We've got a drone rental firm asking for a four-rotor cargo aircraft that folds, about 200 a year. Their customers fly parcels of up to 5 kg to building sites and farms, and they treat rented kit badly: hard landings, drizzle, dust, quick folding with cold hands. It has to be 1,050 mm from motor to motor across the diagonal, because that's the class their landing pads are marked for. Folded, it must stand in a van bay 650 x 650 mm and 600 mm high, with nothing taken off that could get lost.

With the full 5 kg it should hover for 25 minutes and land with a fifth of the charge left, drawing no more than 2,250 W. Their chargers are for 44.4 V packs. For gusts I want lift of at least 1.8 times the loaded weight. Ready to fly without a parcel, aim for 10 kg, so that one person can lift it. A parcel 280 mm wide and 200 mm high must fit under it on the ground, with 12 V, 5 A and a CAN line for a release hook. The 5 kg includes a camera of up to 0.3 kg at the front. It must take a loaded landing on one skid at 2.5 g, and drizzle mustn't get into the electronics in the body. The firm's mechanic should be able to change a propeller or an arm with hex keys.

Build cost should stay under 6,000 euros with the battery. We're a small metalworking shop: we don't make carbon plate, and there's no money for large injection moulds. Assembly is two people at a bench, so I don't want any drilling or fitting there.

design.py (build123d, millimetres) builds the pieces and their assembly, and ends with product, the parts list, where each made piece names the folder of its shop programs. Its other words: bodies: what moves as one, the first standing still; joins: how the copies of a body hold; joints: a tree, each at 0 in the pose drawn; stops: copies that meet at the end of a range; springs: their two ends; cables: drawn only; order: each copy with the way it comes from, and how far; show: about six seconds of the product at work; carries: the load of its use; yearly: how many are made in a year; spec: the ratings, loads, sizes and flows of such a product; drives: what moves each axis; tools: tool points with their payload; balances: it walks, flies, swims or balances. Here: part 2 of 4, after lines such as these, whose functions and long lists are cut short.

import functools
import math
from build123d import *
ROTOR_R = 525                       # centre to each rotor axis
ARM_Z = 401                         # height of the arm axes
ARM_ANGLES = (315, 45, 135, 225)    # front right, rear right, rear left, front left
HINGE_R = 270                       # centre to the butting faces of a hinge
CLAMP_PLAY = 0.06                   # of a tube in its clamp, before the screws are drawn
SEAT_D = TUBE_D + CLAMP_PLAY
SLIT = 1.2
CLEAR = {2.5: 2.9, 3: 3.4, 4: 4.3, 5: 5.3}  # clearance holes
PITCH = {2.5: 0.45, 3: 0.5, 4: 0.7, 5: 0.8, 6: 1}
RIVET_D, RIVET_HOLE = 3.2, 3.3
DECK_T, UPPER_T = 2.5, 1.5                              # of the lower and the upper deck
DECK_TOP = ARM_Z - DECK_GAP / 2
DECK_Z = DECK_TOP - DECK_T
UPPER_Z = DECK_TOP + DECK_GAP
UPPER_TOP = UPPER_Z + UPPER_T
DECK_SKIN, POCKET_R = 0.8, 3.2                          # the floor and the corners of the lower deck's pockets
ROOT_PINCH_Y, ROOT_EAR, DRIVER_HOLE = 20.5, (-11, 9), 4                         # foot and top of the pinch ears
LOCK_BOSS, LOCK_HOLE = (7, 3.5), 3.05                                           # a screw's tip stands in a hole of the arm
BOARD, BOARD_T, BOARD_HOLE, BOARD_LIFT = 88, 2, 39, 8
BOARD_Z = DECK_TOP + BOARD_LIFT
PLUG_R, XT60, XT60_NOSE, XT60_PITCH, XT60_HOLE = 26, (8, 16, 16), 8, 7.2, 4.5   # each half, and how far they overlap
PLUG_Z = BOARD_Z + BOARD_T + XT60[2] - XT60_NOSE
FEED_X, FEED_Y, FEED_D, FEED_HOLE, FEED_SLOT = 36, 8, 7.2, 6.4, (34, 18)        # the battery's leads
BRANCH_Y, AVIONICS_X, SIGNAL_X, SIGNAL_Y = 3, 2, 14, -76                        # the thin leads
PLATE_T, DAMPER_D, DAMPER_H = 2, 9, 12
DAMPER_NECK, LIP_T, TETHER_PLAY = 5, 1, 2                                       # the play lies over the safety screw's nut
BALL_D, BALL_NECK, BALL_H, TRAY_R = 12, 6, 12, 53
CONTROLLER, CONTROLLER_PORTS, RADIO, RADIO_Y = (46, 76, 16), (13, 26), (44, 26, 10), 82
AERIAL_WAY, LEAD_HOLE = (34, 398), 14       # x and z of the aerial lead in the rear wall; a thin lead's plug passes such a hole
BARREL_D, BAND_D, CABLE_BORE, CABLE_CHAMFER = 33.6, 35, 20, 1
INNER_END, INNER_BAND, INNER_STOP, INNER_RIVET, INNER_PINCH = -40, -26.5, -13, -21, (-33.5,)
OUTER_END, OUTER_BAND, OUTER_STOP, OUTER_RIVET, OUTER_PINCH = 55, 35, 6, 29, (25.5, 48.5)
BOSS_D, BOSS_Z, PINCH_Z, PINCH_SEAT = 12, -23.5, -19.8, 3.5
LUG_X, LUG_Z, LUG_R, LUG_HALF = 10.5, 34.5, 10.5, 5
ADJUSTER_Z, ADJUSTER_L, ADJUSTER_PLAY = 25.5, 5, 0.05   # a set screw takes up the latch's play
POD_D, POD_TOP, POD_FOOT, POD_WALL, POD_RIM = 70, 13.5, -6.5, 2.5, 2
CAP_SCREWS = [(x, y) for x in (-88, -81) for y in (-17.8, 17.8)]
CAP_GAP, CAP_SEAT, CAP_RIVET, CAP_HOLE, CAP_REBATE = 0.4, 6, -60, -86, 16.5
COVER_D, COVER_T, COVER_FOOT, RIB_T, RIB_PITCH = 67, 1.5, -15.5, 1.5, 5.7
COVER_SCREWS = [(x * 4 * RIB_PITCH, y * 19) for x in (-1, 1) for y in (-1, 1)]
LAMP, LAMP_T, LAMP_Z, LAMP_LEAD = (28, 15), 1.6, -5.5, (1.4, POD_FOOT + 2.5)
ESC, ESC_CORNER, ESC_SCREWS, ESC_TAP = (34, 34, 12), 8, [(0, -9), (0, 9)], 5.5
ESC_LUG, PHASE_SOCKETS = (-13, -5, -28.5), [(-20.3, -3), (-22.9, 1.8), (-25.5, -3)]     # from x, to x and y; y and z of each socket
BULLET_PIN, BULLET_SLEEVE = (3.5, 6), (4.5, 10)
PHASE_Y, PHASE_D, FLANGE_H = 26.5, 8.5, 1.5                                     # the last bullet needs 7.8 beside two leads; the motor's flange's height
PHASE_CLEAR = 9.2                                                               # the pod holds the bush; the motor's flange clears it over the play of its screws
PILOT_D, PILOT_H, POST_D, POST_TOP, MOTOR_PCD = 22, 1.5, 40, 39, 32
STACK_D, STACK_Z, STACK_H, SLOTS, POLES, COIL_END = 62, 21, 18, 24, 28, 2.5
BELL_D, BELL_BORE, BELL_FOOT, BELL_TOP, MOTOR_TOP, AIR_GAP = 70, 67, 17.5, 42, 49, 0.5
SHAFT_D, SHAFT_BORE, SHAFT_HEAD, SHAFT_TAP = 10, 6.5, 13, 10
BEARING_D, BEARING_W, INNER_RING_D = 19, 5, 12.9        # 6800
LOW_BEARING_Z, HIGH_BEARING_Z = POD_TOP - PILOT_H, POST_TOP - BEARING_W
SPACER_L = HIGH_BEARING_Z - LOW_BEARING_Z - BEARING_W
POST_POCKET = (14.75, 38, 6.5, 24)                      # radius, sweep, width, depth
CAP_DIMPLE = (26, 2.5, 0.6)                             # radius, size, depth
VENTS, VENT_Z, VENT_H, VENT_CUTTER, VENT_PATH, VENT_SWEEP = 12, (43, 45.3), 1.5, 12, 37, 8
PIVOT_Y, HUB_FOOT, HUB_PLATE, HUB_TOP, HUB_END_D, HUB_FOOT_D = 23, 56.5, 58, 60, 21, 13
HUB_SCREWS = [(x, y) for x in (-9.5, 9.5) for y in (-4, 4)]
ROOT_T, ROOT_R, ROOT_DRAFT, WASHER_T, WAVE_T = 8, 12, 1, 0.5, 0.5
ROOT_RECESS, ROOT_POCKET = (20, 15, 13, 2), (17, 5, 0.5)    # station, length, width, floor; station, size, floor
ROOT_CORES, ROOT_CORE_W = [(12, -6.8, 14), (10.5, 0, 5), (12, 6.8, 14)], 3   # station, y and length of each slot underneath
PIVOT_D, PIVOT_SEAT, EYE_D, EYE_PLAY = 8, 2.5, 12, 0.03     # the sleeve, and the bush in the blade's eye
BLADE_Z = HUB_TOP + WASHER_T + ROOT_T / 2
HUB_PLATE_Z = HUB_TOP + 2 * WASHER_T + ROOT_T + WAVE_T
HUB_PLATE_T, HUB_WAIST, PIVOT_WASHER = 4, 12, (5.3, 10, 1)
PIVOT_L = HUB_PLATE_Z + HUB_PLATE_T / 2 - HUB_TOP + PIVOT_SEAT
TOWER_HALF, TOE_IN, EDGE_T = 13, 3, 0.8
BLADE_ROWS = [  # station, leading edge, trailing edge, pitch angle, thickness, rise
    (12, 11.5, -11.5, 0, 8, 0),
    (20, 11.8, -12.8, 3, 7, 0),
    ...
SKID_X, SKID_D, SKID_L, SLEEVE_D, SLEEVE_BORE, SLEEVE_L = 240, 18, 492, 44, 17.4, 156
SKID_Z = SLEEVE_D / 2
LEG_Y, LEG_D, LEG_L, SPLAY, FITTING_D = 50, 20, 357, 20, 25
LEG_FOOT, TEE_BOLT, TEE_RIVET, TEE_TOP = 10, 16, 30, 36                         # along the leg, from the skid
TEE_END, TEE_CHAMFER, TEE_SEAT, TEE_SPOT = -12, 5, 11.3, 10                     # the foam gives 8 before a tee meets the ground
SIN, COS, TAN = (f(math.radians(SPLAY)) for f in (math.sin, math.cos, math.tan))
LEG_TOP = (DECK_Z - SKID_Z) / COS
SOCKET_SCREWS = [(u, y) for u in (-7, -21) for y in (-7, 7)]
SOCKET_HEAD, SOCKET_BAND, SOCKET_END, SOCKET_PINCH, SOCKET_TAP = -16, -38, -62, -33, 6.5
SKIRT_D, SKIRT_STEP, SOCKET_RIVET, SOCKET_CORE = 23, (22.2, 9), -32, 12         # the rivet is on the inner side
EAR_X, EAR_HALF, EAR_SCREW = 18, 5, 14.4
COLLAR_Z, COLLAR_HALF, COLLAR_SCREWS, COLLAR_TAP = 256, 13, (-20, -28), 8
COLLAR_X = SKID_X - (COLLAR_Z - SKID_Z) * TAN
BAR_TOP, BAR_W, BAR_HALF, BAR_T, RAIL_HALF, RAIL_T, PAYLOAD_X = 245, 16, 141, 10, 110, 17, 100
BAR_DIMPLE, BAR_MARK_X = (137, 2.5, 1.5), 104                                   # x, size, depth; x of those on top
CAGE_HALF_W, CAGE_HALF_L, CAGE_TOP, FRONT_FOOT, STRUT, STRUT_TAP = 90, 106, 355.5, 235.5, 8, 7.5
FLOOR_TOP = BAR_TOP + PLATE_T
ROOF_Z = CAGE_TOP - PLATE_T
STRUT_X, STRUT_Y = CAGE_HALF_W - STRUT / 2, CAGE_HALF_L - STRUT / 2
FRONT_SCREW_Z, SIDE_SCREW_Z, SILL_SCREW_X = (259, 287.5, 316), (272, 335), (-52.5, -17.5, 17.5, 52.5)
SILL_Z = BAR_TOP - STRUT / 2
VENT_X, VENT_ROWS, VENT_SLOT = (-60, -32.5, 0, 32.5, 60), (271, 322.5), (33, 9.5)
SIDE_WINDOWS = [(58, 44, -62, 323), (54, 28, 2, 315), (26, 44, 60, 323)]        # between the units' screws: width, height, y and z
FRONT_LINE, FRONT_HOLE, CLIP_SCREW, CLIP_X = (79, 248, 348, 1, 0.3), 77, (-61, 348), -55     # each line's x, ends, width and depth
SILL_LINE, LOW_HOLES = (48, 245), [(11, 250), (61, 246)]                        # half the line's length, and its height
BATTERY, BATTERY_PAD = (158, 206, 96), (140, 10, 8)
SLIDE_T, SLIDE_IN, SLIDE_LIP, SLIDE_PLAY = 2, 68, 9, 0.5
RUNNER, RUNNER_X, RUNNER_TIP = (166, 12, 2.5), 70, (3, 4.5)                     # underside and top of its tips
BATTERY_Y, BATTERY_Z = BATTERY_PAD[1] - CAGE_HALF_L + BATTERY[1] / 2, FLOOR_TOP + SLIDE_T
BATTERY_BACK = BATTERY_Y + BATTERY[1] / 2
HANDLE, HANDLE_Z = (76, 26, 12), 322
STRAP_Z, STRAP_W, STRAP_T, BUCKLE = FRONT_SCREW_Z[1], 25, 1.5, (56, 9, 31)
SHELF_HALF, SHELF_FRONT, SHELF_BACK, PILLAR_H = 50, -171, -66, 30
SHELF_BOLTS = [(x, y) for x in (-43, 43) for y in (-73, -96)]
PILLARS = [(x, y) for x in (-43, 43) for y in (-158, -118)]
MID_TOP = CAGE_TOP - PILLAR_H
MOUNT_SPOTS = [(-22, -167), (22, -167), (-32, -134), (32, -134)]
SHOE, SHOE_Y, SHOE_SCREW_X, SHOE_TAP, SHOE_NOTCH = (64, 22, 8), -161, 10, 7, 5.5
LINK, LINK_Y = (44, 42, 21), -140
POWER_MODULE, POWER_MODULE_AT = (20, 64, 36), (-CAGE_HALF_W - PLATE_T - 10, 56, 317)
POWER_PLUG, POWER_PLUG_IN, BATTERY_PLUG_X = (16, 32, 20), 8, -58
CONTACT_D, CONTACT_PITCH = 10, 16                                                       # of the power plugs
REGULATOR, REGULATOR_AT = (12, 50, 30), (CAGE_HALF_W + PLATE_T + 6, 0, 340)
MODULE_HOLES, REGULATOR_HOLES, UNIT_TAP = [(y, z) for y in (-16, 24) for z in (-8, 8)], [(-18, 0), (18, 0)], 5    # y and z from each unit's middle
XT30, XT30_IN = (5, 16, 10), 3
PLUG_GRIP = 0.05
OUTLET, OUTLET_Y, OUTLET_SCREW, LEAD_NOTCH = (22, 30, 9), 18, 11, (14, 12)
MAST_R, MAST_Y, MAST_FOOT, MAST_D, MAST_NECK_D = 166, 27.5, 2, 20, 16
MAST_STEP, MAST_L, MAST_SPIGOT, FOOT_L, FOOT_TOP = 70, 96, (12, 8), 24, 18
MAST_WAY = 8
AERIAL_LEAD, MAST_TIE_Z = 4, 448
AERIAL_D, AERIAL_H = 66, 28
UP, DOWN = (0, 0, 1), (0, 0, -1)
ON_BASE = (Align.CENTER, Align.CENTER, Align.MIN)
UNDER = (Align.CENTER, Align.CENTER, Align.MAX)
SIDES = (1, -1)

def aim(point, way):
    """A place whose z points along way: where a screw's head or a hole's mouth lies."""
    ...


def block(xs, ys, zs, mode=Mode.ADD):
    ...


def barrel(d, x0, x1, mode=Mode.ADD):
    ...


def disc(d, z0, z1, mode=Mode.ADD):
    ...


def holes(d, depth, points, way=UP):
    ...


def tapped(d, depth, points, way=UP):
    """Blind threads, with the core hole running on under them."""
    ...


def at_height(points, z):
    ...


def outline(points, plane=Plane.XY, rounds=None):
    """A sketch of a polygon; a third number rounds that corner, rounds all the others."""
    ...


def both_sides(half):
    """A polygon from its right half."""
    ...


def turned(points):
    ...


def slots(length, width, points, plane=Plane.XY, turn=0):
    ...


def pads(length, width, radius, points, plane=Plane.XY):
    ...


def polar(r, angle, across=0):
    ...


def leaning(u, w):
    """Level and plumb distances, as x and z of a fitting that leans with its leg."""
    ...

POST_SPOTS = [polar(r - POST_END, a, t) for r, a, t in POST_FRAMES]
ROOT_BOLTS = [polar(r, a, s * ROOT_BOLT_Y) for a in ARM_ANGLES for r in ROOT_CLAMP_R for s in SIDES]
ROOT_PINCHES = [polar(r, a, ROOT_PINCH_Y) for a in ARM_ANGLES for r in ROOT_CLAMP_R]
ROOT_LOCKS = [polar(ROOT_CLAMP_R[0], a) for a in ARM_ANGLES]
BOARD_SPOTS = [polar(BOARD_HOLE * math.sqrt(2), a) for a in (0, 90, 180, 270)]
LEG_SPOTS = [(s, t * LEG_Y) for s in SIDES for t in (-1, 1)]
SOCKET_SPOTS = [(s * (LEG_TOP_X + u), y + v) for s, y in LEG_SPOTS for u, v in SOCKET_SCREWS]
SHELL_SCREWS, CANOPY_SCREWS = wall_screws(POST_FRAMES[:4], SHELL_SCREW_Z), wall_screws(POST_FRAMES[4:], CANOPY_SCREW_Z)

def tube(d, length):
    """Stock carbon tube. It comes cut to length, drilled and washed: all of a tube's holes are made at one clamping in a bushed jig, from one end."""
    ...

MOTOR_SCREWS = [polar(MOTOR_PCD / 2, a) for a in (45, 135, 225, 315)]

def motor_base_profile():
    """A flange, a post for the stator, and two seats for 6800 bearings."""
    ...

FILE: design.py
def make_motor_base():
    with BuildPart() as base:
        turned(motor_base_profile())
        tapped(4, 9, at_height(MOTOR_SCREWS, POD_TOP), DOWN)
        holes(PHASE_CLEAR, FLANGE_H, [(0, PHASE_Y, POD_TOP + FLANGE_H)])
        radius, sweep, wide, deep = POST_POCKET
        with BuildSketch(Plane.XY.offset(POST_TOP)):
            with PolarLocations(0, len(MOTOR_SCREWS)):
                SlotArc(Edge.make_three_point_arc(*[polar(radius, s * sweep / 2) for s in (-1, 0, 1)]), wide)
        extrude(amount=-deep, mode=Mode.SUBTRACT)
    return base.part


def make_stator_stack():
    with BuildPart() as stack:
        with BuildSketch(Plane.XY.offset(STACK_Z)):
            Circle(STACK_D / 2)
            with PolarLocations(0, SLOTS, 180 / SLOTS):
                (a, b), (c, d) = polar(22.4, 180 / SLOTS, -1.3), polar(29.8, 180 / SLOTS, -1.3)
                Polygon((a, -b), (c, -d), (c + 0.2, -0.8), (STACK_D, -0.8), (STACK_D, 0.8), (c + 0.2, 0.8), (c, d), (a, b), align=None, mode=Mode.SUBTRACT)
            Circle(POST_D / 2, mode=Mode.SUBTRACT)
        extrude(amount=STACK_H)
    return stack.part


def make_stator_winding():
    with BuildPart() as coil:
        extrude(pads(5.6, STACK_H + 2 * COIL_END, 2.2, [(0, STACK_Z + STACK_H / 2)], Plane.YZ.offset(22.8)), 6.6)
        block((20, 31), (-1.32, 1.32), (STACK_Z, STACK_Z + STACK_H), Mode.SUBTRACT)
    with BuildPart() as winding:
        disc(56, STACK_Z - COIL_END - 0.5, STACK_Z - COIL_END + 0.8)  # the coils' links
        disc(48, STACK_Z - COIL_END - 0.5, STACK_Z, Mode.SUBTRACT)
        with PolarLocations(0, SLOTS):
            add(coil.part)
    return winding.part


def make_magnet_ring():
    face = STACK_D / 2 + AIR_GAP
    with BuildPart() as ring:
        disc(BELL_D, BELL_FOOT, BELL_TOP)
        disc(BELL_BORE, BELL_FOOT, BELL_TOP, Mode.SUBTRACT)
        with BuildSketch(Plane.XY.offset(STACK_Z - 0.2)):
            with PolarLocations(face + 1.25, POLES):
                Rectangle(2.5, 5.6)
        extrude(amount=STACK_H)
    return ring.part


CAP_ROOF, CAP_BOSS_D, CAP_WALL_D = MOTOR_TOP - 2, 27, 65


def bell_cap_profile():
    spigot, bore = BELL_BORE / 2 - 0.02, SHAFT_D / 2
    return [(bore, POST_TOP), (spigot - 0.3, POST_TOP), (spigot, POST_TOP + 0.3), (spigot, BELL_TOP), (BELL_D / 2, BELL_TOP), (BELL_D / 2, MOTOR_TOP - 0.5), (BELL_D / 2 - 0.5, MOTOR_TOP), (bore, MOTOR_TOP)]


def make_bell_cap():
    """Closed on top; the two rows of side vents pump air through the windings."""
    with BuildPart() as cap:
        turned(bell_cap_profile())
        collar = INNER_RING_D / 2  # bears on the upper bearing's inner ring
        room = [(collar, POST_TOP), (collar, POST_TOP + 1), (CAP_BOSS_D / 2, POST_TOP + 1), (CAP_BOSS_D / 2, CAP_ROOF), (CAP_WALL_D / 2, CAP_ROOF), (CAP_WALL_D / 2, POST_TOP)]
        revolve(outline(room, Plane.XZ), Axis.Z, mode=Mode.SUBTRACT)
        for z in VENT_Z:
            with BuildSketch(Plane.XY.offset(z)):
                with PolarLocations(0, VENTS):
                    SlotArc(Edge.make_three_point_arc(*[polar(VENT_PATH, s * VENT_SWEEP / 2) for s in (-1, 0, 1)]), VENT_CUTTER)
            extrude(amount=VENT_H, mode=Mode.SUBTRACT)
        holes(3, MOTOR_TOP - POST_TOP, at_height(HUB_SCREWS, MOTOR_TOP))
        holes(*CAP_DIMPLE[1:], [(CAP_DIMPLE[0], 0, MOTOR_TOP)])
    return cap.part


SHAFT_END, SHAFT_TOP = LOW_BEARING_Z + 0.3, MOTOR_TOP + 2
SHAFT_FLOOR = SHAFT_END + SHAFT_TAP + 3


def motor_shaft_profile():
    r, seat, head = SHAFT_D / 2 - 0.005, SHAFT_D / 2 + 0.015, SHAFT_HEAD / 2 - 0.02  # the bearings slide on, the cap is pressed on
    return [(0, SHAFT_END), (r - 0.4, SHAFT_END), (r, SHAFT_END + 0.4), (r, POST_TOP), (seat, POST_TOP + 0.5), (seat, MOTOR_TOP),
            (head, MOTOR_TOP), (head, SHAFT_TOP - 0.4), (head - 0.4, SHAFT_TOP), (0, SHAFT_TOP)]


def make_motor_shaft():
    """Hollow. Its end screw clamps both inner rings and their spacer against the cap; without that screw the bell lifts off."""
    with BuildPart() as shaft:
        turned(motor_shaft_profile())
        holes(SHAFT_BORE, SHAFT_TOP - SHAFT_FLOOR, [(0, 0, SHAFT_TOP)])
        holes(6 - PITCH[6], SHAFT_FLOOR - SHAFT_END, [(0, 0, SHAFT_END)], DOWN)
        holes(6, SHAFT_TAP, [(0, 0, SHAFT_END)], DOWN)
    return shaft.part


def sleeve_profile(bore, outside, length, chamfer=0.3):
    r = outside / 2
    return [(bore / 2, 0), (r - chamfer, 0), (r, chamfer), (r, length - chamfer), (r - chamfer, length), (bore / 2, length)]


BEARING_SPACER = sleeve_profile(SHAFT_D + 0.1, INNER_RING_D, SPACER_L, 0.2)


def make_bearing_spacer():
    with BuildPart() as spacer:
        turned(BEARING_SPACER)
    return spacer.part


# ---- Propellers

PIVOTS = [(0, s * PIVOT_Y) for s in SIDES]


def make_hub():
    """The tower's corners stop each blade just past square, either way."""
    stop = PIVOT_Y - ROOT_R / math.cos(math.radians(TOE_IN)) - TOWER_HALF * math.tan(math.radians(TOE_IN)) - 0.03
    with BuildPart() as hub:
        with BuildSketch(Plane.XY.offset(MOTOR_TOP)) as foot:
            SlotCenterToCenter(2 * PIVOT_Y, HUB_FOOT_D, rotation=90)
            RectangleRounded(2 * TOWER_HALF, 15, 3)
            fillet([v for v in foot.vertices() if abs(abs(v.X) - HUB_FOOT_D / 2) < 0.01 and abs(v.Y) < stop], 3.2)
        extrude(amount=HUB_FOOT - MOTOR_TOP)
        with Locations(*at_height(PIVOTS, HUB_FOOT)):
            Cylinder(HUB_END_D / 2, HUB_TOP - HUB_FOOT, align=ON_BASE)
        waist = [(HUB_END_D / 2, -PIVOT_Y), (TOWER_HALF, -stop), (TOWER_HALF, stop), (HUB_END_D / 2, PIVOT_Y)]
        extrude(outline(both_sides(waist), Plane.XY.offset(HUB_FOOT)), HUB_TOP - HUB_FOOT, dir=UP)
        block((-TOWER_HALF, TOWER_HALF), (-stop, stop), (HUB_FOOT, HUB_PLATE_Z - 0.2))
        extrude(pads(2 * TOWER_HALF, 15, 3.2, [(s * (TOWER_HALF + 2), 0) for s in SIDES], Plane.XY.offset(HUB_PLATE)), HUB_PLATE_Z, mode=Mode.SUBTRACT)
        holes(SHAFT_HEAD, 2.5, [(0, 0, MOTOR_TOP)], DOWN)
        holes(CLEAR[3], HUB_PLATE - MOTOR_TOP, at_height(HUB_SCREWS, HUB_PLATE))
        holes(5, HUB_TOP - MOTOR_TOP, at_height(PIVOTS, HUB_TOP))
        holes(PIVOT_D, PIVOT_SEAT, at_height(PIVOTS, HUB_TOP))
    return hub.part


def make_hub_plate():
    """Ties the tops of the two sleeves together; a key passes its waist to the hub screws."""
    with BuildPart() as plate:
        with BuildSketch() as plan:
            Rectangle(HUB_WAIST, 2 * PIVOT_Y)
            with Locations(*PIVOTS):
                Circle(HUB_END_D / 2)
            fillet([v for v in plan.vertices() if abs(abs(v.X) - HUB_WAIST / 2) < 0.01], 6)
        extrude(amount=HUB_PLATE_T)
        holes(CLEAR[5], HUB_PLATE_T, at_height(PIVOTS, HUB_PLATE_T))
        holes(PIVOT_D, HUB_PLATE_T / 2, at_height(PIVOTS, 0), DOWN)
        holes(4, HUB_PLATE_T, [(0, 0, HUB_PLATE_T)])
    return plate.part


PIVOT_SLEEVE = sleeve_profile(5.1, PIVOT_D - EYE_PLAY, PIVOT_L, 0.2)


def make_pivot_sleeve():
    """Clamped between hub and plate, and let into both: it takes the blade's pull and rub, and the screw takes neither."""
    with BuildPart() as sleeve:
        turned(PIVOT_SLEEVE)
    return sleeve.part


def blade_bush_profile():
    """The groove keys it in the moulding."""
    bore, r, half = PIVOT_D / 2, EYE_D / 2, ROOT_T / 2
    return [(bore, -half), (r, -half), (r, -1), (r - 0.5, -1), (r - 0.5, 1), (r, 1), (r, half), (bore, half)]


def make_blade_bush():
    with BuildPart() as bush:
        turned(blade_bush_profile())
    return bush.part


def aerofoil(row, hand):
    """Points from the leading to the trailing edge: y, height of the mean line, half the thickness."""
    station, lead, trail, angle, thick, rise = row
    blend = min((station - BLADE_ROWS[0][0]) / 35, 1)  # from the flat root to the full aerofoil
    points = []
    for u, full in ((0, 0), (0.06, 0.55), (0.16, 0.88), (0.32, 1), (0.55, 0.82), (0.8, 0.4), (1, 0)):
        y = lead + u * (trail - lead)
        camber = blend * 0.12 * (lead - trail) * u * (1 - u)
        full = blend * full + (1 - blend) * 0.9
        points.append((hand * y, rise + y * math.tan(math.radians(angle)) + camber, (EDGE_T + (thick - EDGE_T) * full) / 2))
    return points


def root_section(z):
    """The blade's root, drafted both ways from the mould's parting."""
    r, end = (size - abs(z) * math.tan(math.radians(ROOT_DRAFT)) for size in (ROOT_R, BLADE_ROWS[0][0] + 1))
    with BuildSketch(Plane.XY.offset(z)) as section:
        with BuildLine():
            Polyline((0, r), (end, r), (end, -r), (0, -r))
            ThreePointArc((0, -r), (-r, 0), (0, r))
        make_face()
    return section.sketch


@functools.cache
def blade(hand):
    sections = []
    for row in BLADE_ROWS:
        with BuildSketch(Plane.YZ.offset(row[0])) as section:
            with BuildLine():
                upper, lower = (Spline([(y, z + s * t) for y, z, t in aerofoil(row, hand)]) for s in SIDES)
                Line(upper @ 0, lower @ 0)
                Line(upper @ 1, lower @ 1)
            make_face()
        sections.append(section.sketch)
    with BuildPart() as part:
        loft(sections)
        loft([root_section(z) for z in (-ROOT_T / 2, 0, ROOT_T / 2)], ruled=True)
        (station, length, wide, floor), (at, d, bottom) = ROOT_RECESS, ROOT_POCKET
        extrude(slots(length, wide, [(station, 0)], Plane.XY.offset(floor)), ROOT_T, taper=-5, mode=Mode.SUBTRACT)
        with Locations((at, 0, bottom)):
            Cone(d / 2 - 0.2, d / 2, floor - bottom, align=ON_BASE, mode=Mode.SUBTRACT)
        for x, y, long in ROOT_CORES:
            extrude(slots(long - 0.4, ROOT_CORE_W - 0.4, [(x, y)], Plane.XY.offset(-0.5)), ROOT_T, dir=DOWN, taper=-3, mode=Mode.SUBTRACT)
        add(make_blade_bush(), mode=Mode.SUBTRACT)
        disc(PIVOT_D + 1, -ROOT_T, ROOT_T, Mode.SUBTRACT)
    return part.part


def make_blade_ccw():
    return blade(1)


def make_blade_cw():
    return blade(-1)


# ---- Landing gear

def make_leg():
    with BuildPart() as leg:
        tube(LEG_D, LEG_L)
        holes(CLEAR[3], LEG_D, [(LEG_D / 2, 0, TEE_BOLT - LEG_FOOT)], (1, 0, 0))
        holes(RIVET_HOLE, 4, [(0, -LEG_D / 2, TEE_RIVET - LEG_FOOT)], (0, -1, 0))
        holes(RIVET_HOLE, LEG_D, [(LEG_D / 2, 0, LEG_TOP + SOCKET_RIVET - LEG_FOOT)], (1, 0, 0))  # right through, so that a leg fits either side
    return leg.part


def make_skid():
    with BuildPart() as skid:
        tube(SKID_D, SKID_L)
        holes(CLEAR[3], SKID_D, [(SKID_D / 2, 0, SKID_L / 2 + s * LEG_Y) for s in SIDES], (1, 0, 0))
    return skid.part


def make_sleeve():
    with BuildPart() as sleeve:
        disc(SLEEVE_D, 0, SLEEVE_L)
        disc(SLEEVE_BORE, 0, SLEEVE_L, Mode.SUBTRACT)
    return sleeve.part


def tee_profile():
    r, bore = FITTING_D / 2, (LEG_D + CLAMP_PLAY) / 2
    return [(0, TEE_END), (r - TEE_CHAMFER, TEE_END), (r, TEE_END + TEE_CHAMFER), (r, TEE_TOP - 0.5), (r - 0.5, TEE_TOP), (bore + 0.4, TEE_TOP), (bore, TEE_TOP - 0.4), (bore, LEG_FOOT), (0, LEG_FOOT)]


def make_tee():
    """Bolted and riveted to the leg, and bolted to the skid."""
    r = FITTING_D / 2
    with BuildPart() as tee:
        turned(tee_profile())
        holes(SKID_D + CLAMP_PLAY, FITTING_D, [(0, r, 0)], (0, 1, 0))
        for s in SIDES:
            holes(TEE_SPOT, r - TEE_SEAT, [(s * r, 0, z) for z in (0, TEE_BOLT)], (s, 0, 0))
        holes(CLEAR[3], FITTING_D, [(r, 0, z) for z in (0, TEE_BOLT)], (1, 0, 0))
        holes(RIVET_HOLE, 4, [(0, -r, TEE_RIVET)], (0, -1, 0))
    return tee.part


def eared_ring(z, neck=0.0):
    """The section of a leg clamp: a ring with a pinch ear outside, and a neck inside if asked."""
    r = FITTING_D / 2
    with BuildSketch(Plane.XY.offset(z)) as ring:
        Circle(r)
        with Locations((EAR_X / 2, 0)):
            Rectangle(EAR_X, 2 * EAR_HALF)
        if neck:
            with Locations((-neck / 2, 0)):
                Rectangle(neck, BAR_W)
        fillet([v for v in ring.vertices() if abs(math.hypot(v.X, v.Y) - r) < 0.01 and abs(v.Y) > 1], 5.2)
        fillet(ring.vertices().group_by(Axis.X)[-1], 1.5)
    return ring.sketch


def pinch(z):
    holes(6, 3, [(EAR_SCREW, -EAR_HALF - 3, z)], (0, -1, 0))
    holes(CLEAR[3], EAR_HALF, [(EAR_SCREW, -EAR_HALF, z)], (0, -1, 0))
    holes(3, EAR_HALF + 1, [(EAR_SCREW, EAR_HALF + 1, z)], (0, 1, 0))


SOCKET_SAW = (EAR_X + 9, SOCKET_HEAD - 10, 20)  # x and z where the slitting saw stops, its radius
PLUMB = (SIN, 0, COS)

def make_leg_socket():
    """Origin where the leg's axis meets the deck, z up the leg, x outward."""
    r, (saw_x, saw_z, saw_r) = FITTING_D / 2, SOCKET_SAW
    head = [leaning(-26, 0), (r, -r * TAN), (r, SOCKET_HEAD), (-r, SOCKET_HEAD), (-r, r * TAN - 9 / COS, 3.2), leaning(-26, -9)]
    with BuildPart() as socket:
        extrude(outline(head, Plane.XZ), r, both=True)
        extrude(eared_ring(SOCKET_BAND), SOCKET_HEAD - SOCKET_BAND)
        gusset = [(r - 1, SOCKET_HEAD), (EAR_X, SOCKET_HEAD), (EAR_X, SOCKET_HEAD + 1.5), (r, SOCKET_HEAD + 1.5, 3.2), (r, SOCKET_HEAD + 6), (r - 1, SOCKET_HEAD + 6)]
        extrude(outline(gusset, Plane.XZ), EAR_HALF + 1, both=True)
        disc(SKIRT_D, SOCKET_END + SKIRT_STEP[1], SOCKET_BAND)
        disc(SKIRT_STEP[0], SOCKET_END, SOCKET_BAND)
        disc(LEG_D + CLAMP_PLAY, SOCKET_END, LEG_FOOT + LEG_L - LEG_TOP, Mode.SUBTRACT)
        with Locations((0, 0, SOCKET_END)):
            Cone((LEG_D + CLAMP_PLAY) / 2 + 0.4, (LEG_D + CLAMP_PLAY) / 2, 0.4, align=ON_BASE, mode=Mode.SUBTRACT)
        disc(SOCKET_CORE, SOCKET_HEAD, r, Mode.SUBTRACT)
        extrude(slots(4 * saw_r, 2 * saw_r, [(saw_x, saw_z - saw_r)], Plane.XZ, 90), SLIT / 2, both=True, mode=Mode.SUBTRACT)
        holes(RIVET_HOLE, 4, [(-FITTING_D / 2, 0, SOCKET_RIVET)], (-1, 0, 0))
        pinch(SOCKET_PINCH)
        tapped(3, SOCKET_TAP, [(leaning(u, 0)[0], y, leaning(u, 0)[1]) for u, y in SOCKET_SCREWS], PLUMB)
    return socket.part


def make_leg_collar():
    """Its foot lies level on the cross bar's end."""
    neck, sole, reach = FITTING_D / 2 + 1, BAR_TOP - COLLAR_Z, -33
    crown = COLLAR_HALF * COS - neck * SIN
    foot = [(-neck, COLLAR_HALF), (*leaning(reach, crown), 3), leaning(reach, sole), (-neck, (sole + neck * SIN) / COS, 3.2),
            (-neck, -COLLAR_HALF), (1 - neck, -COLLAR_HALF), (1 - neck, COLLAR_HALF)]
    with BuildPart() as collar:
        extrude(eared_ring(0, neck), COLLAR_HALF, both=True)
        extrude(outline(foot, Plane.XZ), BAR_W / 2, both=True)
        disc(LEG_D + CLAMP_PLAY, -COLLAR_HALF, COLLAR_HALF, Mode.SUBTRACT)
        block((LEG_D / 2 - 1, EAR_X), (-SLIT / 2, SLIT / 2), (-COLLAR_HALF, COLLAR_HALF), Mode.SUBTRACT)
        pinch(0)
        tapped(3, COLLAR_TAP, [(leaning(u, sole)[0], 0, leaning(u, sole)[1]) for u in COLLAR_SCREWS], (-SIN, 0, -COS))
    return collar.part


BAR_BOLTS = [s * (COLLAR_X + u) for s in SIDES for u in COLLAR_SCREWS]


def make_cross_bar():
    """Carries the cage; four M4 holes in the pair of bars are the payload face. Its ends are solid: they take the legs' sway."""
    with BuildPart() as bar:
        extrude(pads(2 * BAR_HALF, BAR_W, 3, [(0, 0)]), -BAR_T)
        block((-RAIL_HALF, RAIL_HALF), (-BAR_W / 2, BAR_W / 2), (-RAIL_T, 0))
        extrude(pads(77, BAR_W - 3, 3.5, [(s * 40, 0) for s in SIDES]), 2 - RAIL_T, mode=Mode.SUBTRACT)
        extrude(pads(15, BAR_W - 3, 3.5, [(s * 88, 0) for s in SIDES], Plane.XY.offset(-11)), -RAIL_T, mode=Mode.SUBTRACT)
        holes(BAR_DIMPLE[1], 0.5, [(s * BAR_MARK_X, 0, 0) for s in SIDES])
        holes(*BAR_DIMPLE[1:], [(s * BAR_DIMPLE[0], -BAR_W / 2, -BAR_T / 2) for s in SIDES], (0, -1, 0))
        holes(CLEAR[3], BAR_T, [(x, 0, 0) for x in BAR_BOLTS])
        tapped(3, 8, [(s * STRUT_X, 0, 0) for s in SIDES])
        tapped(4, 11, [(s * PAYLOAD_X, 0, -RAIL_T) for s in SIDES], DOWN)
    return bar.part



STRUT_SPOTS = [(s * STRUT_X, t * STRUT_Y) for t in (-1, 1) for s in SIDES]
FLOOR_SCREWS = [(s * STRUT_X, y) for s, y in LEG_SPOTS]
FRONT_SCREWS = [(s * STRUT_X, z) for s in SIDES for z in FRONT_SCREW_Z] + [(x, SILL_Z) for x in SILL_SCREW_X]
SIDE_SCREWS = [(t * STRUT_Y, z) for t in SIDES for z in SIDE_SCREW_Z]
MODULE_SCREWS, REGULATOR_SCREWS = ([(at[1] + y, at[2] + z) for y, z in spots] for at, spots in ((POWER_MODULE_AT, MODULE_HOLES), (REGULATOR_AT, REGULATOR_HOLES)))
OUTLET_SCREWS = [(STRUT_X, OUTLET_Y + s * OUTLET_SCREW) for s in SIDES]


def outlet_notch(high):
    """The way of the payload's leads down the right side; the side plate closes it."""
    extrude(slots(*LEAD_NOTCH, [(CAGE_HALF_W, OUTLET_Y)]), high, mode=Mode.SUBTRACT)


def make_cage_front():
    half = CAGE_HALF_W + PLATE_T
    edge = [(22, FRONT_FOOT, 3), (25, FRONT_FOOT + 1.2, 3), (48, FRONT_FOOT + 1.2, 3), (51, FRONT_FOOT, 3), (half, FRONT_FOOT, 4), (half, CAGE_TOP, 4)]
    with BuildPart() as plate:
        extrude(outline(both_sides(edge)), PLATE_T, dir=UP)
        extrude(slots(*VENT_SLOT, [(x, z) for x in VENT_X for z in VENT_ROWS], turn=90), PLATE_T, mode=Mode.SUBTRACT)
        holes(CLEAR[3], PLATE_T, at_height([*FRONT_SCREWS, CLIP_SCREW], PLATE_T))
        holes(2.5, PLATE_T, at_height([(s * FRONT_HOLE, FRONT_SCREW_Z[1]) for s in SIDES] + LOW_HOLES, PLATE_T))
        x, low, high, wide, deep = FRONT_LINE
        extrude(slots(high - low + wide, wide, [(s * x, (low + high) / 2) for s in SIDES], Plane.XY.offset(PLATE_T), 90), -deep, mode=Mode.SUBTRACT)
        extrude(slots(2 * SILL_LINE[0] + wide, wide, [(0, SILL_LINE[1])], Plane.XY.offset(PLATE_T)), -deep, mode=Mode.SUBTRACT)
    return plate.part


def make_cage_side():
    with BuildPart() as plate:
        extrude(pads(2 * CAGE_HALF_L, CAGE_TOP - BAR_TOP, 3, [(0, (CAGE_TOP + BAR_TOP) / 2)]), PLATE_T)
        extrude(pads(30, 38, 8, [(y, VENT_ROWS[0] + 3) for y in range(-76, 77, 38)]), PLATE_T, mode=Mode.SUBTRACT)
        for wide, high, y, z in SIDE_WINDOWS:
            extrude(pads(wide, high, 8, [(y, z)]), PLATE_T, mode=Mode.SUBTRACT)
        holes(CLEAR[3], PLATE_T, at_height(SIDE_SCREWS + MODULE_SCREWS + REGULATOR_SCREWS, PLATE_T))
    return plate.part


def make_cage_floor():
    with BuildPart() as plate:
        extrude(pads(2 * CAGE_HALF_W, 2 * CAGE_HALF_L, 2, [(0, 0)]), PLATE_T)
        extrude(pads(2 * SLIDE_IN, 2 * LEG_Y - BAR_W, 8, [(0, 0)]), PLATE_T, mode=Mode.SUBTRACT)
        extrude(pads(2 * SLIDE_IN, 36, 8, [(0, s * (LEG_Y + BAR_W / 2 + 18)) for s in SIDES]), PLATE_T, mode=Mode.SUBTRACT)
        outlet_notch(PLATE_T)
        holes(CLEAR[3], PLATE_T, at_height(STRUT_SPOTS + FLOOR_SCREWS + OUTLET_SCREWS, PLATE_T))
    return plate.part


def make_cage_roof():
    with BuildPart() as plate:
        extrude(pads(2 * CAGE_HALF_W, 2 * CAGE_HALF_L, 2, [(0, 0)]), PLATE_T)
        extrude(pads(128, 148, 12, [(0, 18)]), PLATE_T, mode=Mode.SUBTRACT)
        extrude(pads(64, 31, 8, [(0, -81.5)]), PLATE_T, mode=Mode.SUBTRACT)
        extrude(slots(18, LEAD_NOTCH[1], [(s * (VENT_X[-1] - 3), -CAGE_HALF_L) for s in SIDES], turn=90), PLATE_T, mode=Mode.SUBTRACT)
        outlet_notch(PLATE_T)
        holes(CLEAR[3], PLATE_T, at_height(STRUT_SPOTS + SHELF_BOLTS, PLATE_T))
    return plate.part


def make_cage_strut():
    length = ROOF_Z - FLOOR_TOP
    with BuildPart() as strut:
        Box(STRUT, STRUT, length, align=ON_BASE)
        holes(3, STRUT, [(0, -STRUT / 2, z - FLOOR_TOP) for z in FRONT_SCREW_Z], (0, -1, 0))
        holes(3, STRUT, [(STRUT / 2, 0, z - FLOOR_TOP) for z in SIDE_SCREW_Z], (1, 0, 0))
        tapped(3, STRUT_TAP, [(0, 0, length)])
        tapped(3, STRUT_TAP, [(0, 0, 0)], DOWN)
    return strut.part


def make_cage_sill():
    with BuildPart() as sill:
        Box(2 * CAGE_HALF_W, STRUT, STRUT)
        holes(3, STRUT, [(x, -STRUT / 2, 0) for x in SILL_SCREW_X], (0, -1, 0))
        holes(CLEAR[3], STRUT, [(s * STRUT_X, 0, STRUT / 2) for s in SIDES])
    return sill.part


def make_battery_pad():  # one in front of the battery and two over it
    with BuildPart() as pad:
        extrude(pads(*BATTERY_PAD[:2], 2, [(0, 0)]), BATTERY_PAD[2])
    return pad.part


def make_battery_runner():
    """Under each upper pad, which it squeezes by a quarter as the battery slides in

    If the battery jumps, the tips meet the roof while it is still 2.5 short of the shelf's bolts.
    """
    (long, wide, thick), (rise, top), seat = RUNNER, RUNNER_TIP, BATTERY_PAD[0] / 2 + 1
    with BuildPart() as runner:
        extrude(outline(both_sides([(seat, 0), (long / 2, rise), (long / 2, top), (seat + 4, top), (seat, thick)]), Plane.YZ), wide / 2, both=True)
    return runner.part


def make_battery_rail():  # the battery slides on its foot, led in by its flared lip; both ends are alike
    half, guide = CAGE_HALF_L - STRUT - 0.5, BATTERY[0] / 2 + SLIDE_PLAY
    foot = [(half, 0), (half, 0.8), (half - 8, SLIDE_T)]
    lip = [(half, guide + 3), (half, guide + 4.6), (half - 12, guide + 1.6), (half - 12, guide)]
    with BuildPart() as rail:
        extrude(outline(both_sides(foot), Plane.YZ.offset(SLIDE_IN)), CAGE_HALF_W - SLIDE_IN, dir=(1, 0, 0))
        side = [(x, y) for y, x in (lip[3], *lip[:3])]
        extrude(outline(side + [(x, -y) for x, y in reversed(side)]), SLIDE_LIP, dir=UP)
        outlet_notch(SLIDE_LIP)
        holes(CLEAR[3], SLIDE_T, at_height(FLOOR_SCREWS[:2] + OUTLET_SCREWS, SLIDE_T))
    return rail.part


def make_module_shelf():
    """The front module's slotted top plate."""
    with BuildPart() as plate:
        extrude(pads(2 * SHELF_HALF, SHELF_BACK - SHELF_FRONT, 4, [(0, (SHELF_BACK + SHELF_FRONT) / 2)]), PLATE_T)
        extrude(slots(22, 3.2, [(x, SHELF_FRONT + 8 + 6.4 * k) for x in (-25.5, 0, 25.5) for k in range(15)]), PLATE_T, mode=Mode.SUBTRACT)
        holes(CLEAR[3], PLATE_T, at_height(SHELF_BOLTS + PILLARS, PLATE_T))
    return plate.part


def make_module_plate():
    back = -CAGE_HALF_L - 5
    with BuildPart() as plate:
        extrude(outline(both_sides([(30, SHELF_FRONT - 2), (SHELF_HALF, -163), (SHELF_HALF, back)]), rounds=4), PLATE_T, dir=UP)
        holes(CLEAR[3], PLATE_T, at_height(PILLARS, PLATE_T))
        holes(DAMPER_NECK, PLATE_T, at_height(MOUNT_SPOTS, PLATE_T))
    return plate.part


def make_mount_plate():
    """Hangs on four dampers and carries a camera of up to 0.3 kg. Cargo and its release hang on the cross bars."""
    with BuildPart() as plate:
        extrude(pads(110, 58, 8, [(0, -146)]), PLATE_T)
        extrude(slots(40, 8, [(s * 46, -146) for s in SIDES], turn=90), PLATE_T, mode=Mode.SUBTRACT)
        holes(DAMPER_NECK, PLATE_T, at_height(MOUNT_SPOTS, PLATE_T))
        holes(CLEAR[3], PLATE_T, [(s * SHOE_SCREW_X, SHOE_Y, PLATE_T) for s in SIDES])
    return plate.part


def make_payload_shoe():
    (wide, deep, high), (x, y) = SHOE, MOUNT_SPOTS[1]
    x, y = x - SHOE_NOTCH, y - SHOE_Y + SHOE_NOTCH  # clears the nuts under the front dampers
    with BuildPart() as shoe:
        extrude(outline(both_sides([(x, -deep / 2), (x, y), (wide / 2, y), (wide / 2, deep / 2)]), rounds=3.5), high, dir=DOWN)
        holes(3, high, [(s * SHOE_SCREW_X, 0, 0) for s in SIDES])
        holes(4, high, [(s * 25, 5, 0) for s in SIDES])  # for the camera
        tapped(4, SHOE_TAP, [(0, -deep / 2, -high / 2)], (0, -1, 0))
    return shoe.part


# ---- Aerial mast

MAST_EAR = (-25, -21.4)  # end of the pinch ear and its screw, under the tube


def make_mast_foot():
    """Origin on the arm's axis, x along it."""
    (ear, screw_z), half = MAST_EAR, FOOT_L / 2
    with BuildPart() as foot:
        with BuildSketch(Plane.YZ) as section:
            Circle(BAND_D / 2)
            Polygon((0, MAST_FOOT - 2), (MAST_Y + half, MAST_FOOT - 2), (MAST_Y + half, FOOT_TOP), (0, FOOT_TOP), align=None)
            Polygon((-EAR_HALF, ear), (EAR_HALF, ear), (EAR_HALF, 0), (-EAR_HALF, 0), align=None)
            fillet([v for v in section.vertices() if abs(math.hypot(v.X, v.Y) - BAND_D / 2) < 0.01 and v.Y < 1 and abs(v.X) > 1 and (v.X > 0 or v.Y < -1)], 3.2)
        extrude(amount=half, both=True)
        fillet(foot.edges().filter_by(Axis.Z).group_by(Axis.Y)[-1], 9)
        barrel(SEAT_D, -half, half, Mode.SUBTRACT)
        block((-half, half), (-SLIT / 2, SLIT / 2), (ear, -10), Mode.SUBTRACT)
        holes(MAST_D, FOOT_TOP - MAST_FOOT, [(0, MAST_Y, FOOT_TOP)])
        holes(MAST_WAY, FOOT_TOP + 5, [(0, MAST_Y, FOOT_TOP)])
        holes(CLEAR[3], EAR_HALF, [(0, -EAR_HALF, screw_z)], (0, -1, 0))
        holes(3, EAR_HALF, [(0, EAR_HALF, screw_z)], (0, 1, 0))
    return foot.part


MAST_BORES = ((17.5, MAST_STEP - 4), (MAST_WAY, MAST_L + MAST_SPIGOT[1]))


def mast_profile():
    r, neck, spigot, top = MAST_D / 2 - 0.03, MAST_NECK_D / 2, MAST_SPIGOT[0] / 2 - 0.03, MAST_L + MAST_SPIGOT[1]
    return [(0, 0), (r - 0.4, 0), (r, 0.4), (r, MAST_STEP - 2), (neck, MAST_STEP + 3), (neck, MAST_L), (spigot, MAST_L), (spigot, top - 0.4), (spigot - 0.4, top), (0, top)]


def make_mast():
    with BuildPart() as mast:
        turned(mast_profile())
        for d, depth in MAST_BORES:
            holes(d, depth, [(0, 0, 0)], DOWN)
    return mast.part


# ---- Bought parts

@functools.cache
def make_screw(standard, d, length):
    head, high, key = {("ISO4762", 2.5): (4.5, 2.5, 2), ("ISO4762", 3): (5.5, 3, 2.5), ("ISO4762", 4): (7, 4, 3), ("ISO7380", 2.5): (4.7, 1.4, 1.5), ("ISO7380", 3): (5.7, 1.65, 2),
                       ("ISO7380", 5): (9.5, 2.75, 3), ("ISO7380", 6): (10.5, 3.3, 4), ("flanged", 3): (6.9, 1.65, 2)}[standard, d]
    crown = {"ISO4762": [(head / 2, 0.9 * high), (0.45 * head, high)], "ISO7380": [(head / 2, 0.15 * high), (0.4 * head, 0.65 * high), (0.23 * head, high)],
             "flanged": [(head / 2, 0.35 * high), (0.37 * head, 0.4 * high), (0.3 * head, 0.8 * high), (0.19 * head, high)]}[standard]
    with BuildPart() as screw:
        turned([(0, -length), (0.38 * d, -length), (d / 2, 0.12 * d - length), (d / 2, 0), (head / 2, 0), *crown, (0, high)])
        with BuildSketch(Plane.XY.offset(high)):
            RegularPolygon(key / 2, 6, major_radius=False)
        extrude(amount=-0.55 * high, mode=Mode.SUBTRACT)
    return screw.part


def make_lock_nut():
    flats, hexagon, collar, high = 5.5, 2.4, 5.2, 4
    with BuildPart() as nut:
        with BuildSketch():
            RegularPolygon(flats / 2, 6, major_radius=False, rotation=30)
        extrude(amount=hexagon)
        disc(collar, hexagon, high)
        Hole(1.5)
    return nut.part


def make_thin_nut():
    flats, high = 5.5, 1.5
    with BuildPart() as nut:
        with BuildSketch():
            RegularPolygon(flats / 2, 6, major_radius=False)
        extrude(amount=high)
        Hole(1.5)
    return nut.part


def make_rivet():
    """A blind rivet as set."""
    r, grip = RIVET_D / 2, 3.5
    with BuildPart() as rivet:
        turned([(1, 1.3), (2.2, 1.05), (3.35, 0.45), (3.35, 0), (r, 0), (r, -grip), (2.3, -grip - 1.3), (1.7, -grip - 3), (0, -grip - 3), (0, 0), (1, 0)])
    return rivet.part


@functools.cache
def make_ring(bore, outside, high):
    """Washers, bushes, pillars and bearing rings."""
    with BuildPart() as ring:
        Cylinder(outside / 2, high, align=ON_BASE)
        Hole(bore / 2)
    return ring.part


def make_grommet(hole, length):
    """Split along its length: it goes round the leads once their plugs have passed the hole."""
    r = hole / 2
    with BuildPart() as grommet:
        turned([(r - 0.8, 0.8), (r + 1.2, 0.8), (r + 1.2, 0), (r, 0), (r, -length), (r - 0.8, -length)])
    return grommet.part


def make_skin_grommet(bundle, panel):
    """Slit, so that it goes round the lead after the plug has passed; a thin skin closes it."""
    r, lead, wall = LEAD_HOLE / 2, bundle / 2, panel / 2
    with BuildPart() as grommet:
        turned([(lead, -0.25), (r - 2, -0.25), (r - 2, -wall - 1.5), (r + 1.5, -wall - 1.5), (r + 1.5, -wall), (r, -wall),
                (r, wall), (r + 1.5, wall), (r + 1.5, wall + 1.5), (r - 2, wall + 1.5), (r - 2, 0.25), (lead, 0.25)])
    return grommet.part


def make_lead_grip():
    """A split grommet that grips both of the battery's leads, so that no pull or shake reaches their solder."""
    length, wide = FEED_SLOT
    with BuildPart() as grip:
        extrude(pads(wide, length, POCKET_R, [(0, 0)]), DECK_T)
        for z in (-1.5, DECK_T):
            extrude(pads(wide + 3, length + 3, POCKET_R + 1.5, [(0, 0)], Plane.XY.offset(z)), 1.5)
        holes(FEED_D, DECK_T + 3, [(0, s * FEED_Y, DECK_T + 1.5) for s in SIDES])
    return grip.part


CLIP_LEAF, CLIP_LOOP = 1.6, 2


def make_lead_clip():
    """A P-clip. Origin under its screw, with the lead along z."""
    reach = CLIP_X - CLIP_SCREW[0]
    with BuildPart() as clip:
        with BuildSketch():
            Polygon((-3.5, 0), (reach, 0), (reach, CLIP_LEAF), (-3.5, CLIP_LEAF), align=None)
            with Locations((reach, CLIP_LOOP)):
                Circle(CLIP_LOOP)
                Circle(CLIP_LOOP - CLIP_LEAF / 2, mode=Mode.SUBTRACT)
        extrude(amount=3.5, both=True)
        holes(CLEAR[3], CLIP_LEAF, [(0, CLIP_LEAF, 0)], (0, 1, 0))
    return clip.part


def make_cable_tie():
    """Round the mast and the aerial's lead, which lies on its -x side."""
    r, lead = MAST_D / 2 - 0.03, AERIAL_LEAD / 2
    with BuildPart() as tie:
        for band, mode in ((1, Mode.ADD), (0, Mode.SUBTRACT)):
            with BuildSketch():
                Circle(r + band)
                with Locations((-r, 0)):
                    SlotCenterToCenter(2 * lead, 2 * (lead + band))
            extrude(amount=2.5, mode=mode)
        block((r + 0.5, r + 3.5), (-2, 2), (-1, 3.5))
    return tie.part


def make_e_clip(groove, outside, thick):
    with BuildPart() as clip:
        add(make_ring(groove, outside, thick))
        extrude(outline([(0, -0.42 * groove), (outside, -0.6 * groove), (outside, 0.6 * groove), (0, 0.42 * groove)]), thick, dir=UP, mode=Mode.SUBTRACT)
    return clip.part


def make_set_screw():
    with BuildPart() as screw:
        turned([(0, -ADJUSTER_L), (1.15, -ADJUSTER_L), (1.5, 0.35 - ADJUSTER_L), (1.5, 0), (0, 0)])
        with BuildSketch():
            RegularPolygon(0.75, 6, major_radius=False)
        extrude(amount=-2, mode=Mode.SUBTRACT)
    return screw.part


def hollow_damper(d, neck_d, high, plates, bores):
    """Hollow silicone, with a neck pushed through each plate. plates and bores: the lower, then the upper."""
    neck, rim = neck_d / 2, neck_d / 2 + 1
    with BuildPart() as damper:
        with BuildSketch(Plane.XZ):
            with BuildLine():
                for z, s, plate, bore in zip((0, high), (-1, 1), plates, bores):
                    face, end = z + s * plate, z + s * (plate + LIP_T)
                    Polyline((rim, z), (neck, z), (neck, face), (rim, face), (rim, end), (bore / 2, end), (bore / 2, z - s), (rim - 0.5, z - s))
                ThreePointArc((rim, 0), (d / 2, high / 2), (rim, high))
                ThreePointArc((rim - 0.5, 1), (d / 2 - 0.8, high / 2), (rim - 0.5, high - 1))
            make_face()
        revolve(axis=Axis.Z)
    return damper.part


def make_damper():
    """On four of them a camera of 0.3 kg swings at 21 Hz; the rotors hover at 54 to 64 Hz.

    The upper neck grips a safety screw, whose nut hangs clear under the mount plate and catches it if the silicone tears.
    """
    return hollow_damper(DAMPER_D, DAMPER_NECK, DAMPER_H, (PLATE_T, PLATE_T), (3.8, 2.9))


def make_damping_ball():
    """On four of them the flight controller swings at 25 Hz, under half the rotors' hovering speed."""
    return hollow_damper(BALL_D, BALL_NECK, BALL_H, (UPPER_T, PLATE_T), (4, 4))


def make_case(size, radius=2, sockets=()):
    """A bought unit in a box, standing on z = 0; sockets: (width, height, point, outward way)."""
    with BuildPart() as case:
        extrude(pads(size[0], size[1], radius, [(0, 0)]), size[2])
        chamfer(case.edges().group_by(Axis.Z)[-1], min(radius / 2, 1))
        for wide, high, point, way in sockets:
            with Locations(Plane(point, x_dir=Vector(UP).cross(Vector(way)), z_dir=way).location):
                Box(wide, high, 3, mode=Mode.SUBTRACT)
    return case.part


def make_flight_controller():
    wide, long, high = CONTROLLER
    sides = [(10, 5, (s * wide / 2, t * y, high / 2), (s, 0, 0)) for s in SIDES for t in SIDES for y in CONTROLLER_PORTS]
    front = [(10, 5, (x, -long / 2, high / 2), (0, -1, 0)) for x in (-SIGNAL_X, 0, SIGNAL_X)]
    return make_case(CONTROLLER, 3, sides + front + [(12, 5, (x, long / 2, high / 2), (0, 1, 0)) for x in (-10, 10)])


def make_speed_controller():
    """The phase leads' three bullets plug into its lug, and the lamp's plug into its end."""
    (long, wide, high), (back, face, end), (pin, deep) = ESC, ESC_LUG, BULLET_PIN
    with BuildPart() as controller:
        add(make_case(ESC, ESC_CORNER, [(6, 3, (long / 2, 0, LAMP_LEAD[1] - POD_FOOT), (1, 0, 0))]))
        block((back, face), (end, 4 - wide / 2), (0, high - 1))
        holes(pin - PLUG_GRIP, deep, [(face, y, z - POD_FOOT) for y, z in PHASE_SOCKETS], (1, 0, 0))
        holes(3, ESC_TAP, at_height(ESC_SCREWS, 0), DOWN)
    return controller.part


def make_bullet():
    """On a phase lead's end; its pin is slit crosswise, and springs. Origin in its socket's mouth, z outward."""
    d, long = BULLET_PIN
    with BuildPart() as bullet:
        disc(d, -long, 0)
        chamfer(bullet.edges().sort_by(Axis.Z)[0], 0.5)
        disc(d - 1.2, -long, 0, Mode.SUBTRACT)
        with Locations(Pos(0, 0, -0.5), Pos(0, 0, -0.5) * Rot(0, 0, 90)):
            Box(2 * d, 0.5, long, align=UNDER, mode=Mode.SUBTRACT)
        disc(BULLET_SLEEVE[0], 0, BULLET_SLEEVE[1])
    return bullet.part


def make_power_plug(tight=0.0):
    """Keyed by its cut corners. Origin in its socket's mouth, z outward.

    Each lead runs down a bore to one of the socket's two contacts, which are so much thicker than the bores.
    """
    (wide, high, long), key = POWER_PLUG, 3
    with BuildPart() as plug:
        section = both_sides([(wide / 2, -high / 2), (wide / 2, high / 2 - key), (wide / 2 - key, high / 2)])
        extrude(outline(section, Plane.XY.offset(-POWER_PLUG_IN)), long + POWER_PLUG_IN, dir=UP)
        holes(CONTACT_D + tight, long + POWER_PLUG_IN, [(0, s * CONTACT_PITCH / 2, long) for s in SIDES])
    return plug.part


def mouth(point, s):
    """A power plug's place, with its leads toward +y or -y."""
    return Plane(point, (-s, 0, 0), (0, s, 0)).location


def make_battery():
    wide, reach, high = HANDLE
    with BuildPart() as battery:
        add(make_case(BATTERY, 6))
        with BuildSketch(Plane.XY.offset(HANDLE_Z - BATTERY_Z)):
            with Locations((0, BATTERY[1] / 2)):
                RectangleRounded(wide, 2 * reach, 12)
                RectangleRounded(wide - 12, 2 * reach - 12, 6, mode=Mode.SUBTRACT)
        extrude(amount=high / 2, both=True)
        with Locations(mouth((BATTERY_PLUG_X, BATTERY[1] / 2, POWER_MODULE_AT[2] - BATTERY_Z), 1)):
            add(make_power_plug(PLUG_GRIP), mode=Mode.SUBTRACT)
    return battery.part


def unit_threads(size, spots, s):
    """The mouths of the threads in a side unit's back, which looks along s x."""
    return [(s * size[0] / 2, y, size[2] / 2 + z) for y, z in spots]


def make_power_module():
    with BuildPart() as module:
        add(make_case(POWER_MODULE, 2))
        holes(3, UNIT_TAP, unit_threads(POWER_MODULE, MODULE_HOLES, 1), (1, 0, 0))
        with Locations(mouth((0, -POWER_MODULE[1] / 2, POWER_MODULE[2] / 2), -1)):
            add(make_power_plug(PLUG_GRIP), mode=Mode.SUBTRACT)
    return module.part


def make_regulator():
    with BuildPart() as regulator:
        add(make_case(REGULATOR))
        holes(3, UNIT_TAP, unit_threads(REGULATOR, REGULATOR_HOLES, -1), (-1, 0, 0))
        with Locations((0, 0, REGULATOR[2] - XT30_IN)):
            add(make_case((XT30[0] - PLUG_GRIP, *XT30[1:]), 1), mode=Mode.SUBTRACT)
    return regulator.part


OUTLET_AT = (CAGE_HALF_W - OUTLET[0] / 2, OUTLET_Y, BAR_TOP - OUTLET[2])
OUTLET_THREADS = [(x - OUTLET_AT[0], y - OUTLET_Y, OUTLET[2]) for x, y in OUTLET_SCREWS]


def make_payload_outlet():
    """Under the cage floor and above the payload face; its free socket looks toward the middle."""
    with BuildPart() as outlet:
        add(make_case(OUTLET, 2))
        socket = [(-7.5, 2), (6, 2), (7.5, 3.5), (7.5, 5.5), (6, 7), (-7.5, 7)]
        extrude(outline(socket, Plane.YZ.offset(-OUTLET[0] / 2)), 7, dir=(1, 0, 0), mode=Mode.SUBTRACT)
        holes(3, UNIT_TAP + 2, OUTLET_THREADS)
    return outlet.part


def xt60_section(inset):
    """Keyed by its cut corners."""
    x, y, key = XT60[0] / 2 - inset, XT60[1] / 2 - inset, 2 - 0.6 * inset
    return outline(both_sides([(x - key, -y), (x, key - y), (x, y)]))


def make_arm_socket():
    """XT60, upright on the board. Origin on the shoulder that the plug meets."""
    with BuildPart() as socket:
        extrude(xt60_section(0), XT60[2] - XT60_NOSE, dir=DOWN)
        extrude(xt60_section(1 - PLUG_GRIP / 2), XT60_NOSE, dir=UP)
    return socket.part


def make_arm_plug():
    """XT60: it is pushed down on its socket, between finger and thumb."""
    with BuildPart() as plug:
        extrude(xt60_section(0), XT60[2], dir=UP)
        extrude(xt60_section(1), XT60_NOSE, dir=UP, mode=Mode.SUBTRACT)
    return plug.part


def make_video_link():
    wide, deep, high = LINK
    with BuildPart() as link:
        extrude(pads(wide - 2, deep - 6, 2, [(0, 2)]), 8)
        extrude(pads(wide, deep, 2, [(0, 0)], Plane.XY.offset(8)), high - 8)
        for k in range(-4, 5):
            block((4.4 * k - 1.2, 4.4 * k + 1.2), (3 - deep / 2, deep / 2), (high - 2, high), Mode.SUBTRACT)
        holes(5, 4, [(0, 5 - deep / 2, 4)], (0, -1, 0))  # the camera's socket: 12 V, video and control
    return link.part


def make_strap():
    """Screwed to both rear struts. Buckled and drawn tight, it holds the battery against the front pad."""
    inner = [(BATTERY[0] / 2 - 4, BATTERY_BACK), (CAGE_HALF_W - STRUT, CAGE_HALF_L), (CAGE_HALF_W + PLATE_T, CAGE_HALF_L)]
    half, (long, thick, high) = inner + [(x, y + STRAP_T) for x, y in reversed(inner)], BUCKLE
    with BuildPart() as strap:
        extrude(outline(both_sides(half)), STRAP_W / 2, both=True)
        extrude(pads(long, high, 5, [(0, 0)], Plane.XZ.offset(-BATTERY_BACK)), thick, dir=(0, 1, 0))
        extrude(slots(18, 8, [(0, s * high / 2) for s in SIDES], Plane.XZ.offset(-BATTERY_BACK)), thick, dir=(0, 1, 0), mode=Mode.SUBTRACT)
        holes(CLEAR[3], STRAP_T, [(s * STRUT_X, CAGE_HALF_L + STRAP_T, 0) for s in SIDES], (0, 1, 0))
    return strap.part


def make_aerial():
    r = AERIAL_D / 2
    with BuildPart() as aerial:
        turned([(0, 0), (9, 0), (10, 4), (r - 5, 7), (r, 11, 2), (r, 20, 1), (r - 4.5, 23.5), (r - 5, AERIAL_H, 1.5), (0, AERIAL_H)])
        holes(MAST_SPIGOT[0], MAST_SPIGOT[1] + 0.5, [(0, 0, 0)], DOWN)
    return aerial.part


# ---- Places

ARMS = [Pos(0, 0, ARM_Z) * Rot(0, 0, a) for a in ARM_ANGLES]
HINGES = [arm * Pos(HINGE_R, 0, 0) for arm in ARMS]
PODS = [arm * Pos(ROTOR_R, 0, 0) for arm in ARMS]
CW, CCW = (0, 2), (1, 3)  # diagonal rotors turn the same way
BLADES = [Pos(0, s * PIVOT_Y, BLADE_Z) * Rot(0, 0, 180 + s * TOE_IN) for s in SIDES]
ALONG = Rot(0, 90, 0)
LEGS = [Pos(s * SKID_X, y, SKID_Z) * Rot(0, 0, 90 - 90 * s) * Rot(0, -SPLAY, 0) for s, y in LEG_SPOTS]
FACING = [leg * Rot(0, 0, 90 - 90 * s) for leg, (s, _) in zip(LEGS, LEG_SPOTS)]  # the rivets face the front
SOCKETS = [leg * Pos(0, 0, LEG_TOP) for leg in LEGS]
COLLARS = [leg * Pos(0, 0, (COLLAR_Z - SKID_Z) / COS) for leg in LEGS]
MAST = ARMS[1] * Pos(MAST_R, 0, 0)
MAST_AXIS = polar(MAST_R, ARM_ANGLES[1], MAST_Y)
SKIDS = [Pos(s * SKID_X, 0, SKID_Z) * Rot(0, -s * SPLAY, 0) * Plane((0, -SKID_L / 2, 0), (1, 0, 0), (0, 1, 0)).location for s in SIDES]
FRONT_FACE, SIDE_FACE = -CAGE_HALF_L - PLATE_T, CAGE_HALF_W + PLATE_T
REGULATOR_TOP = REGULATOR_AT[2] + REGULATOR[2] / 2
POWER_PLUGS = [mouth((BATTERY_PLUG_X, BATTERY_BACK, POWER_MODULE_AT[2]), 1), Pos(0, -POWER_MODULE[1] / 2, 0) * mouth(POWER_MODULE_AT, -1)]

PAYLOAD_PLUGS = [Pos(LINK[0] / 2 + XT30[0] / 2, LINK_Y - 12, MID_TOP), Pos(SHELF_HALF + 4, -78, CAGE_TOP), Pos(*REGULATOR_AT[:2], REGULATOR_TOP - XT30_IN)]
BATTERY_PADS = ([Plane.XY.offset(BATTERY_Z + BATTERY[2] / 2 - BATTERY_PAD[2] / 2).location * Pos(0, BATTERY_PAD[1] / 2 - CAGE_HALF_L)]
                + [Pos(s * RUNNER_X, 0, ROOF_Z - BATTERY_PAD[2]) * Rot(0, 0, 90) for s in SIDES])
ARM_PLUGS = [arm * Pos(PLUG_R, 0, PLUG_Z - ARM_Z) for arm in ARMS]


def each(frames, *places):
    return [frame * place for frame in frames for place in places]


def standing(points, z):
    return [Pos(x, y, z) for x, y in points]


def hanging(points, z):
    return [aim((x, y, z), DOWN) for x, y in points]


SCREWS = {  # name: standard, thread, length, places
    "Root bolt": ("flanged", 3, 8, hanging(ROOT_BOLTS, DECK_Z)),
    "Deck bolt": ("ISO7380", 3, 6, standing(ROOT_BOLTS + POST_SPOTS, UPPER_TOP)),
    "Root pinch screw": ("ISO4762", 3, 16, standing(ROOT_PINCHES, ARM_Z + ROOT_EAR[1])),  # 0.6 N m
    "Root lock screw": ("ISO4762", 3, 8, standing(ROOT_LOCKS, UPPER_Z + LOCK_BOSS[1])),
    "Post screw": ("ISO7380", 3, 8, hanging(POST_SPOTS, DECK_Z)),
    "Shell screw": ("ISO7380", 3, 8, [aim(*s) for s in SHELL_SCREWS + CANOPY_SCREWS]),
    "Socket screw": ("flanged", 3, 8, standing(SOCKET_SPOTS, DECK_TOP)),
    "Board screw": ("ISO7380", 3, 6, hanging(BOARD_SPOTS, DECK_Z) + standing(BOARD_SPOTS, BOARD_Z + BOARD_T)),
    "Damper screw": ("flanged", 3, 25, standing(MOUNT_SPOTS, MID_TOP + LIP_T)),
    "Pinch screw": ("ISO4762", 3, 10, each(HINGES, *[aim((x, PINCH_SEAT, PINCH_Z), (0, 1, 0)) for x in INNER_PINCH + OUTER_PINCH])),
    "Lever stop screw": ("ISO4762", 3, 8, each(HINGES, aim((LUG_X, -LUG_HALF, LUG_Z), (0, -1, 0)))),
    "Cap screw": ("ISO4762", 2.5, 12, each(PODS, *standing(CAP_SCREWS, CAP_SEAT))),
    "Cover screw": ("ISO4762", 3, 8, each(PODS, *hanging(COVER_SCREWS, POD_FOOT - COVER_T))),
    "Controller screw": ("ISO7380", 3, 6, each(PODS, *hanging(ESC_SCREWS, POD_FOOT - COVER_T))),
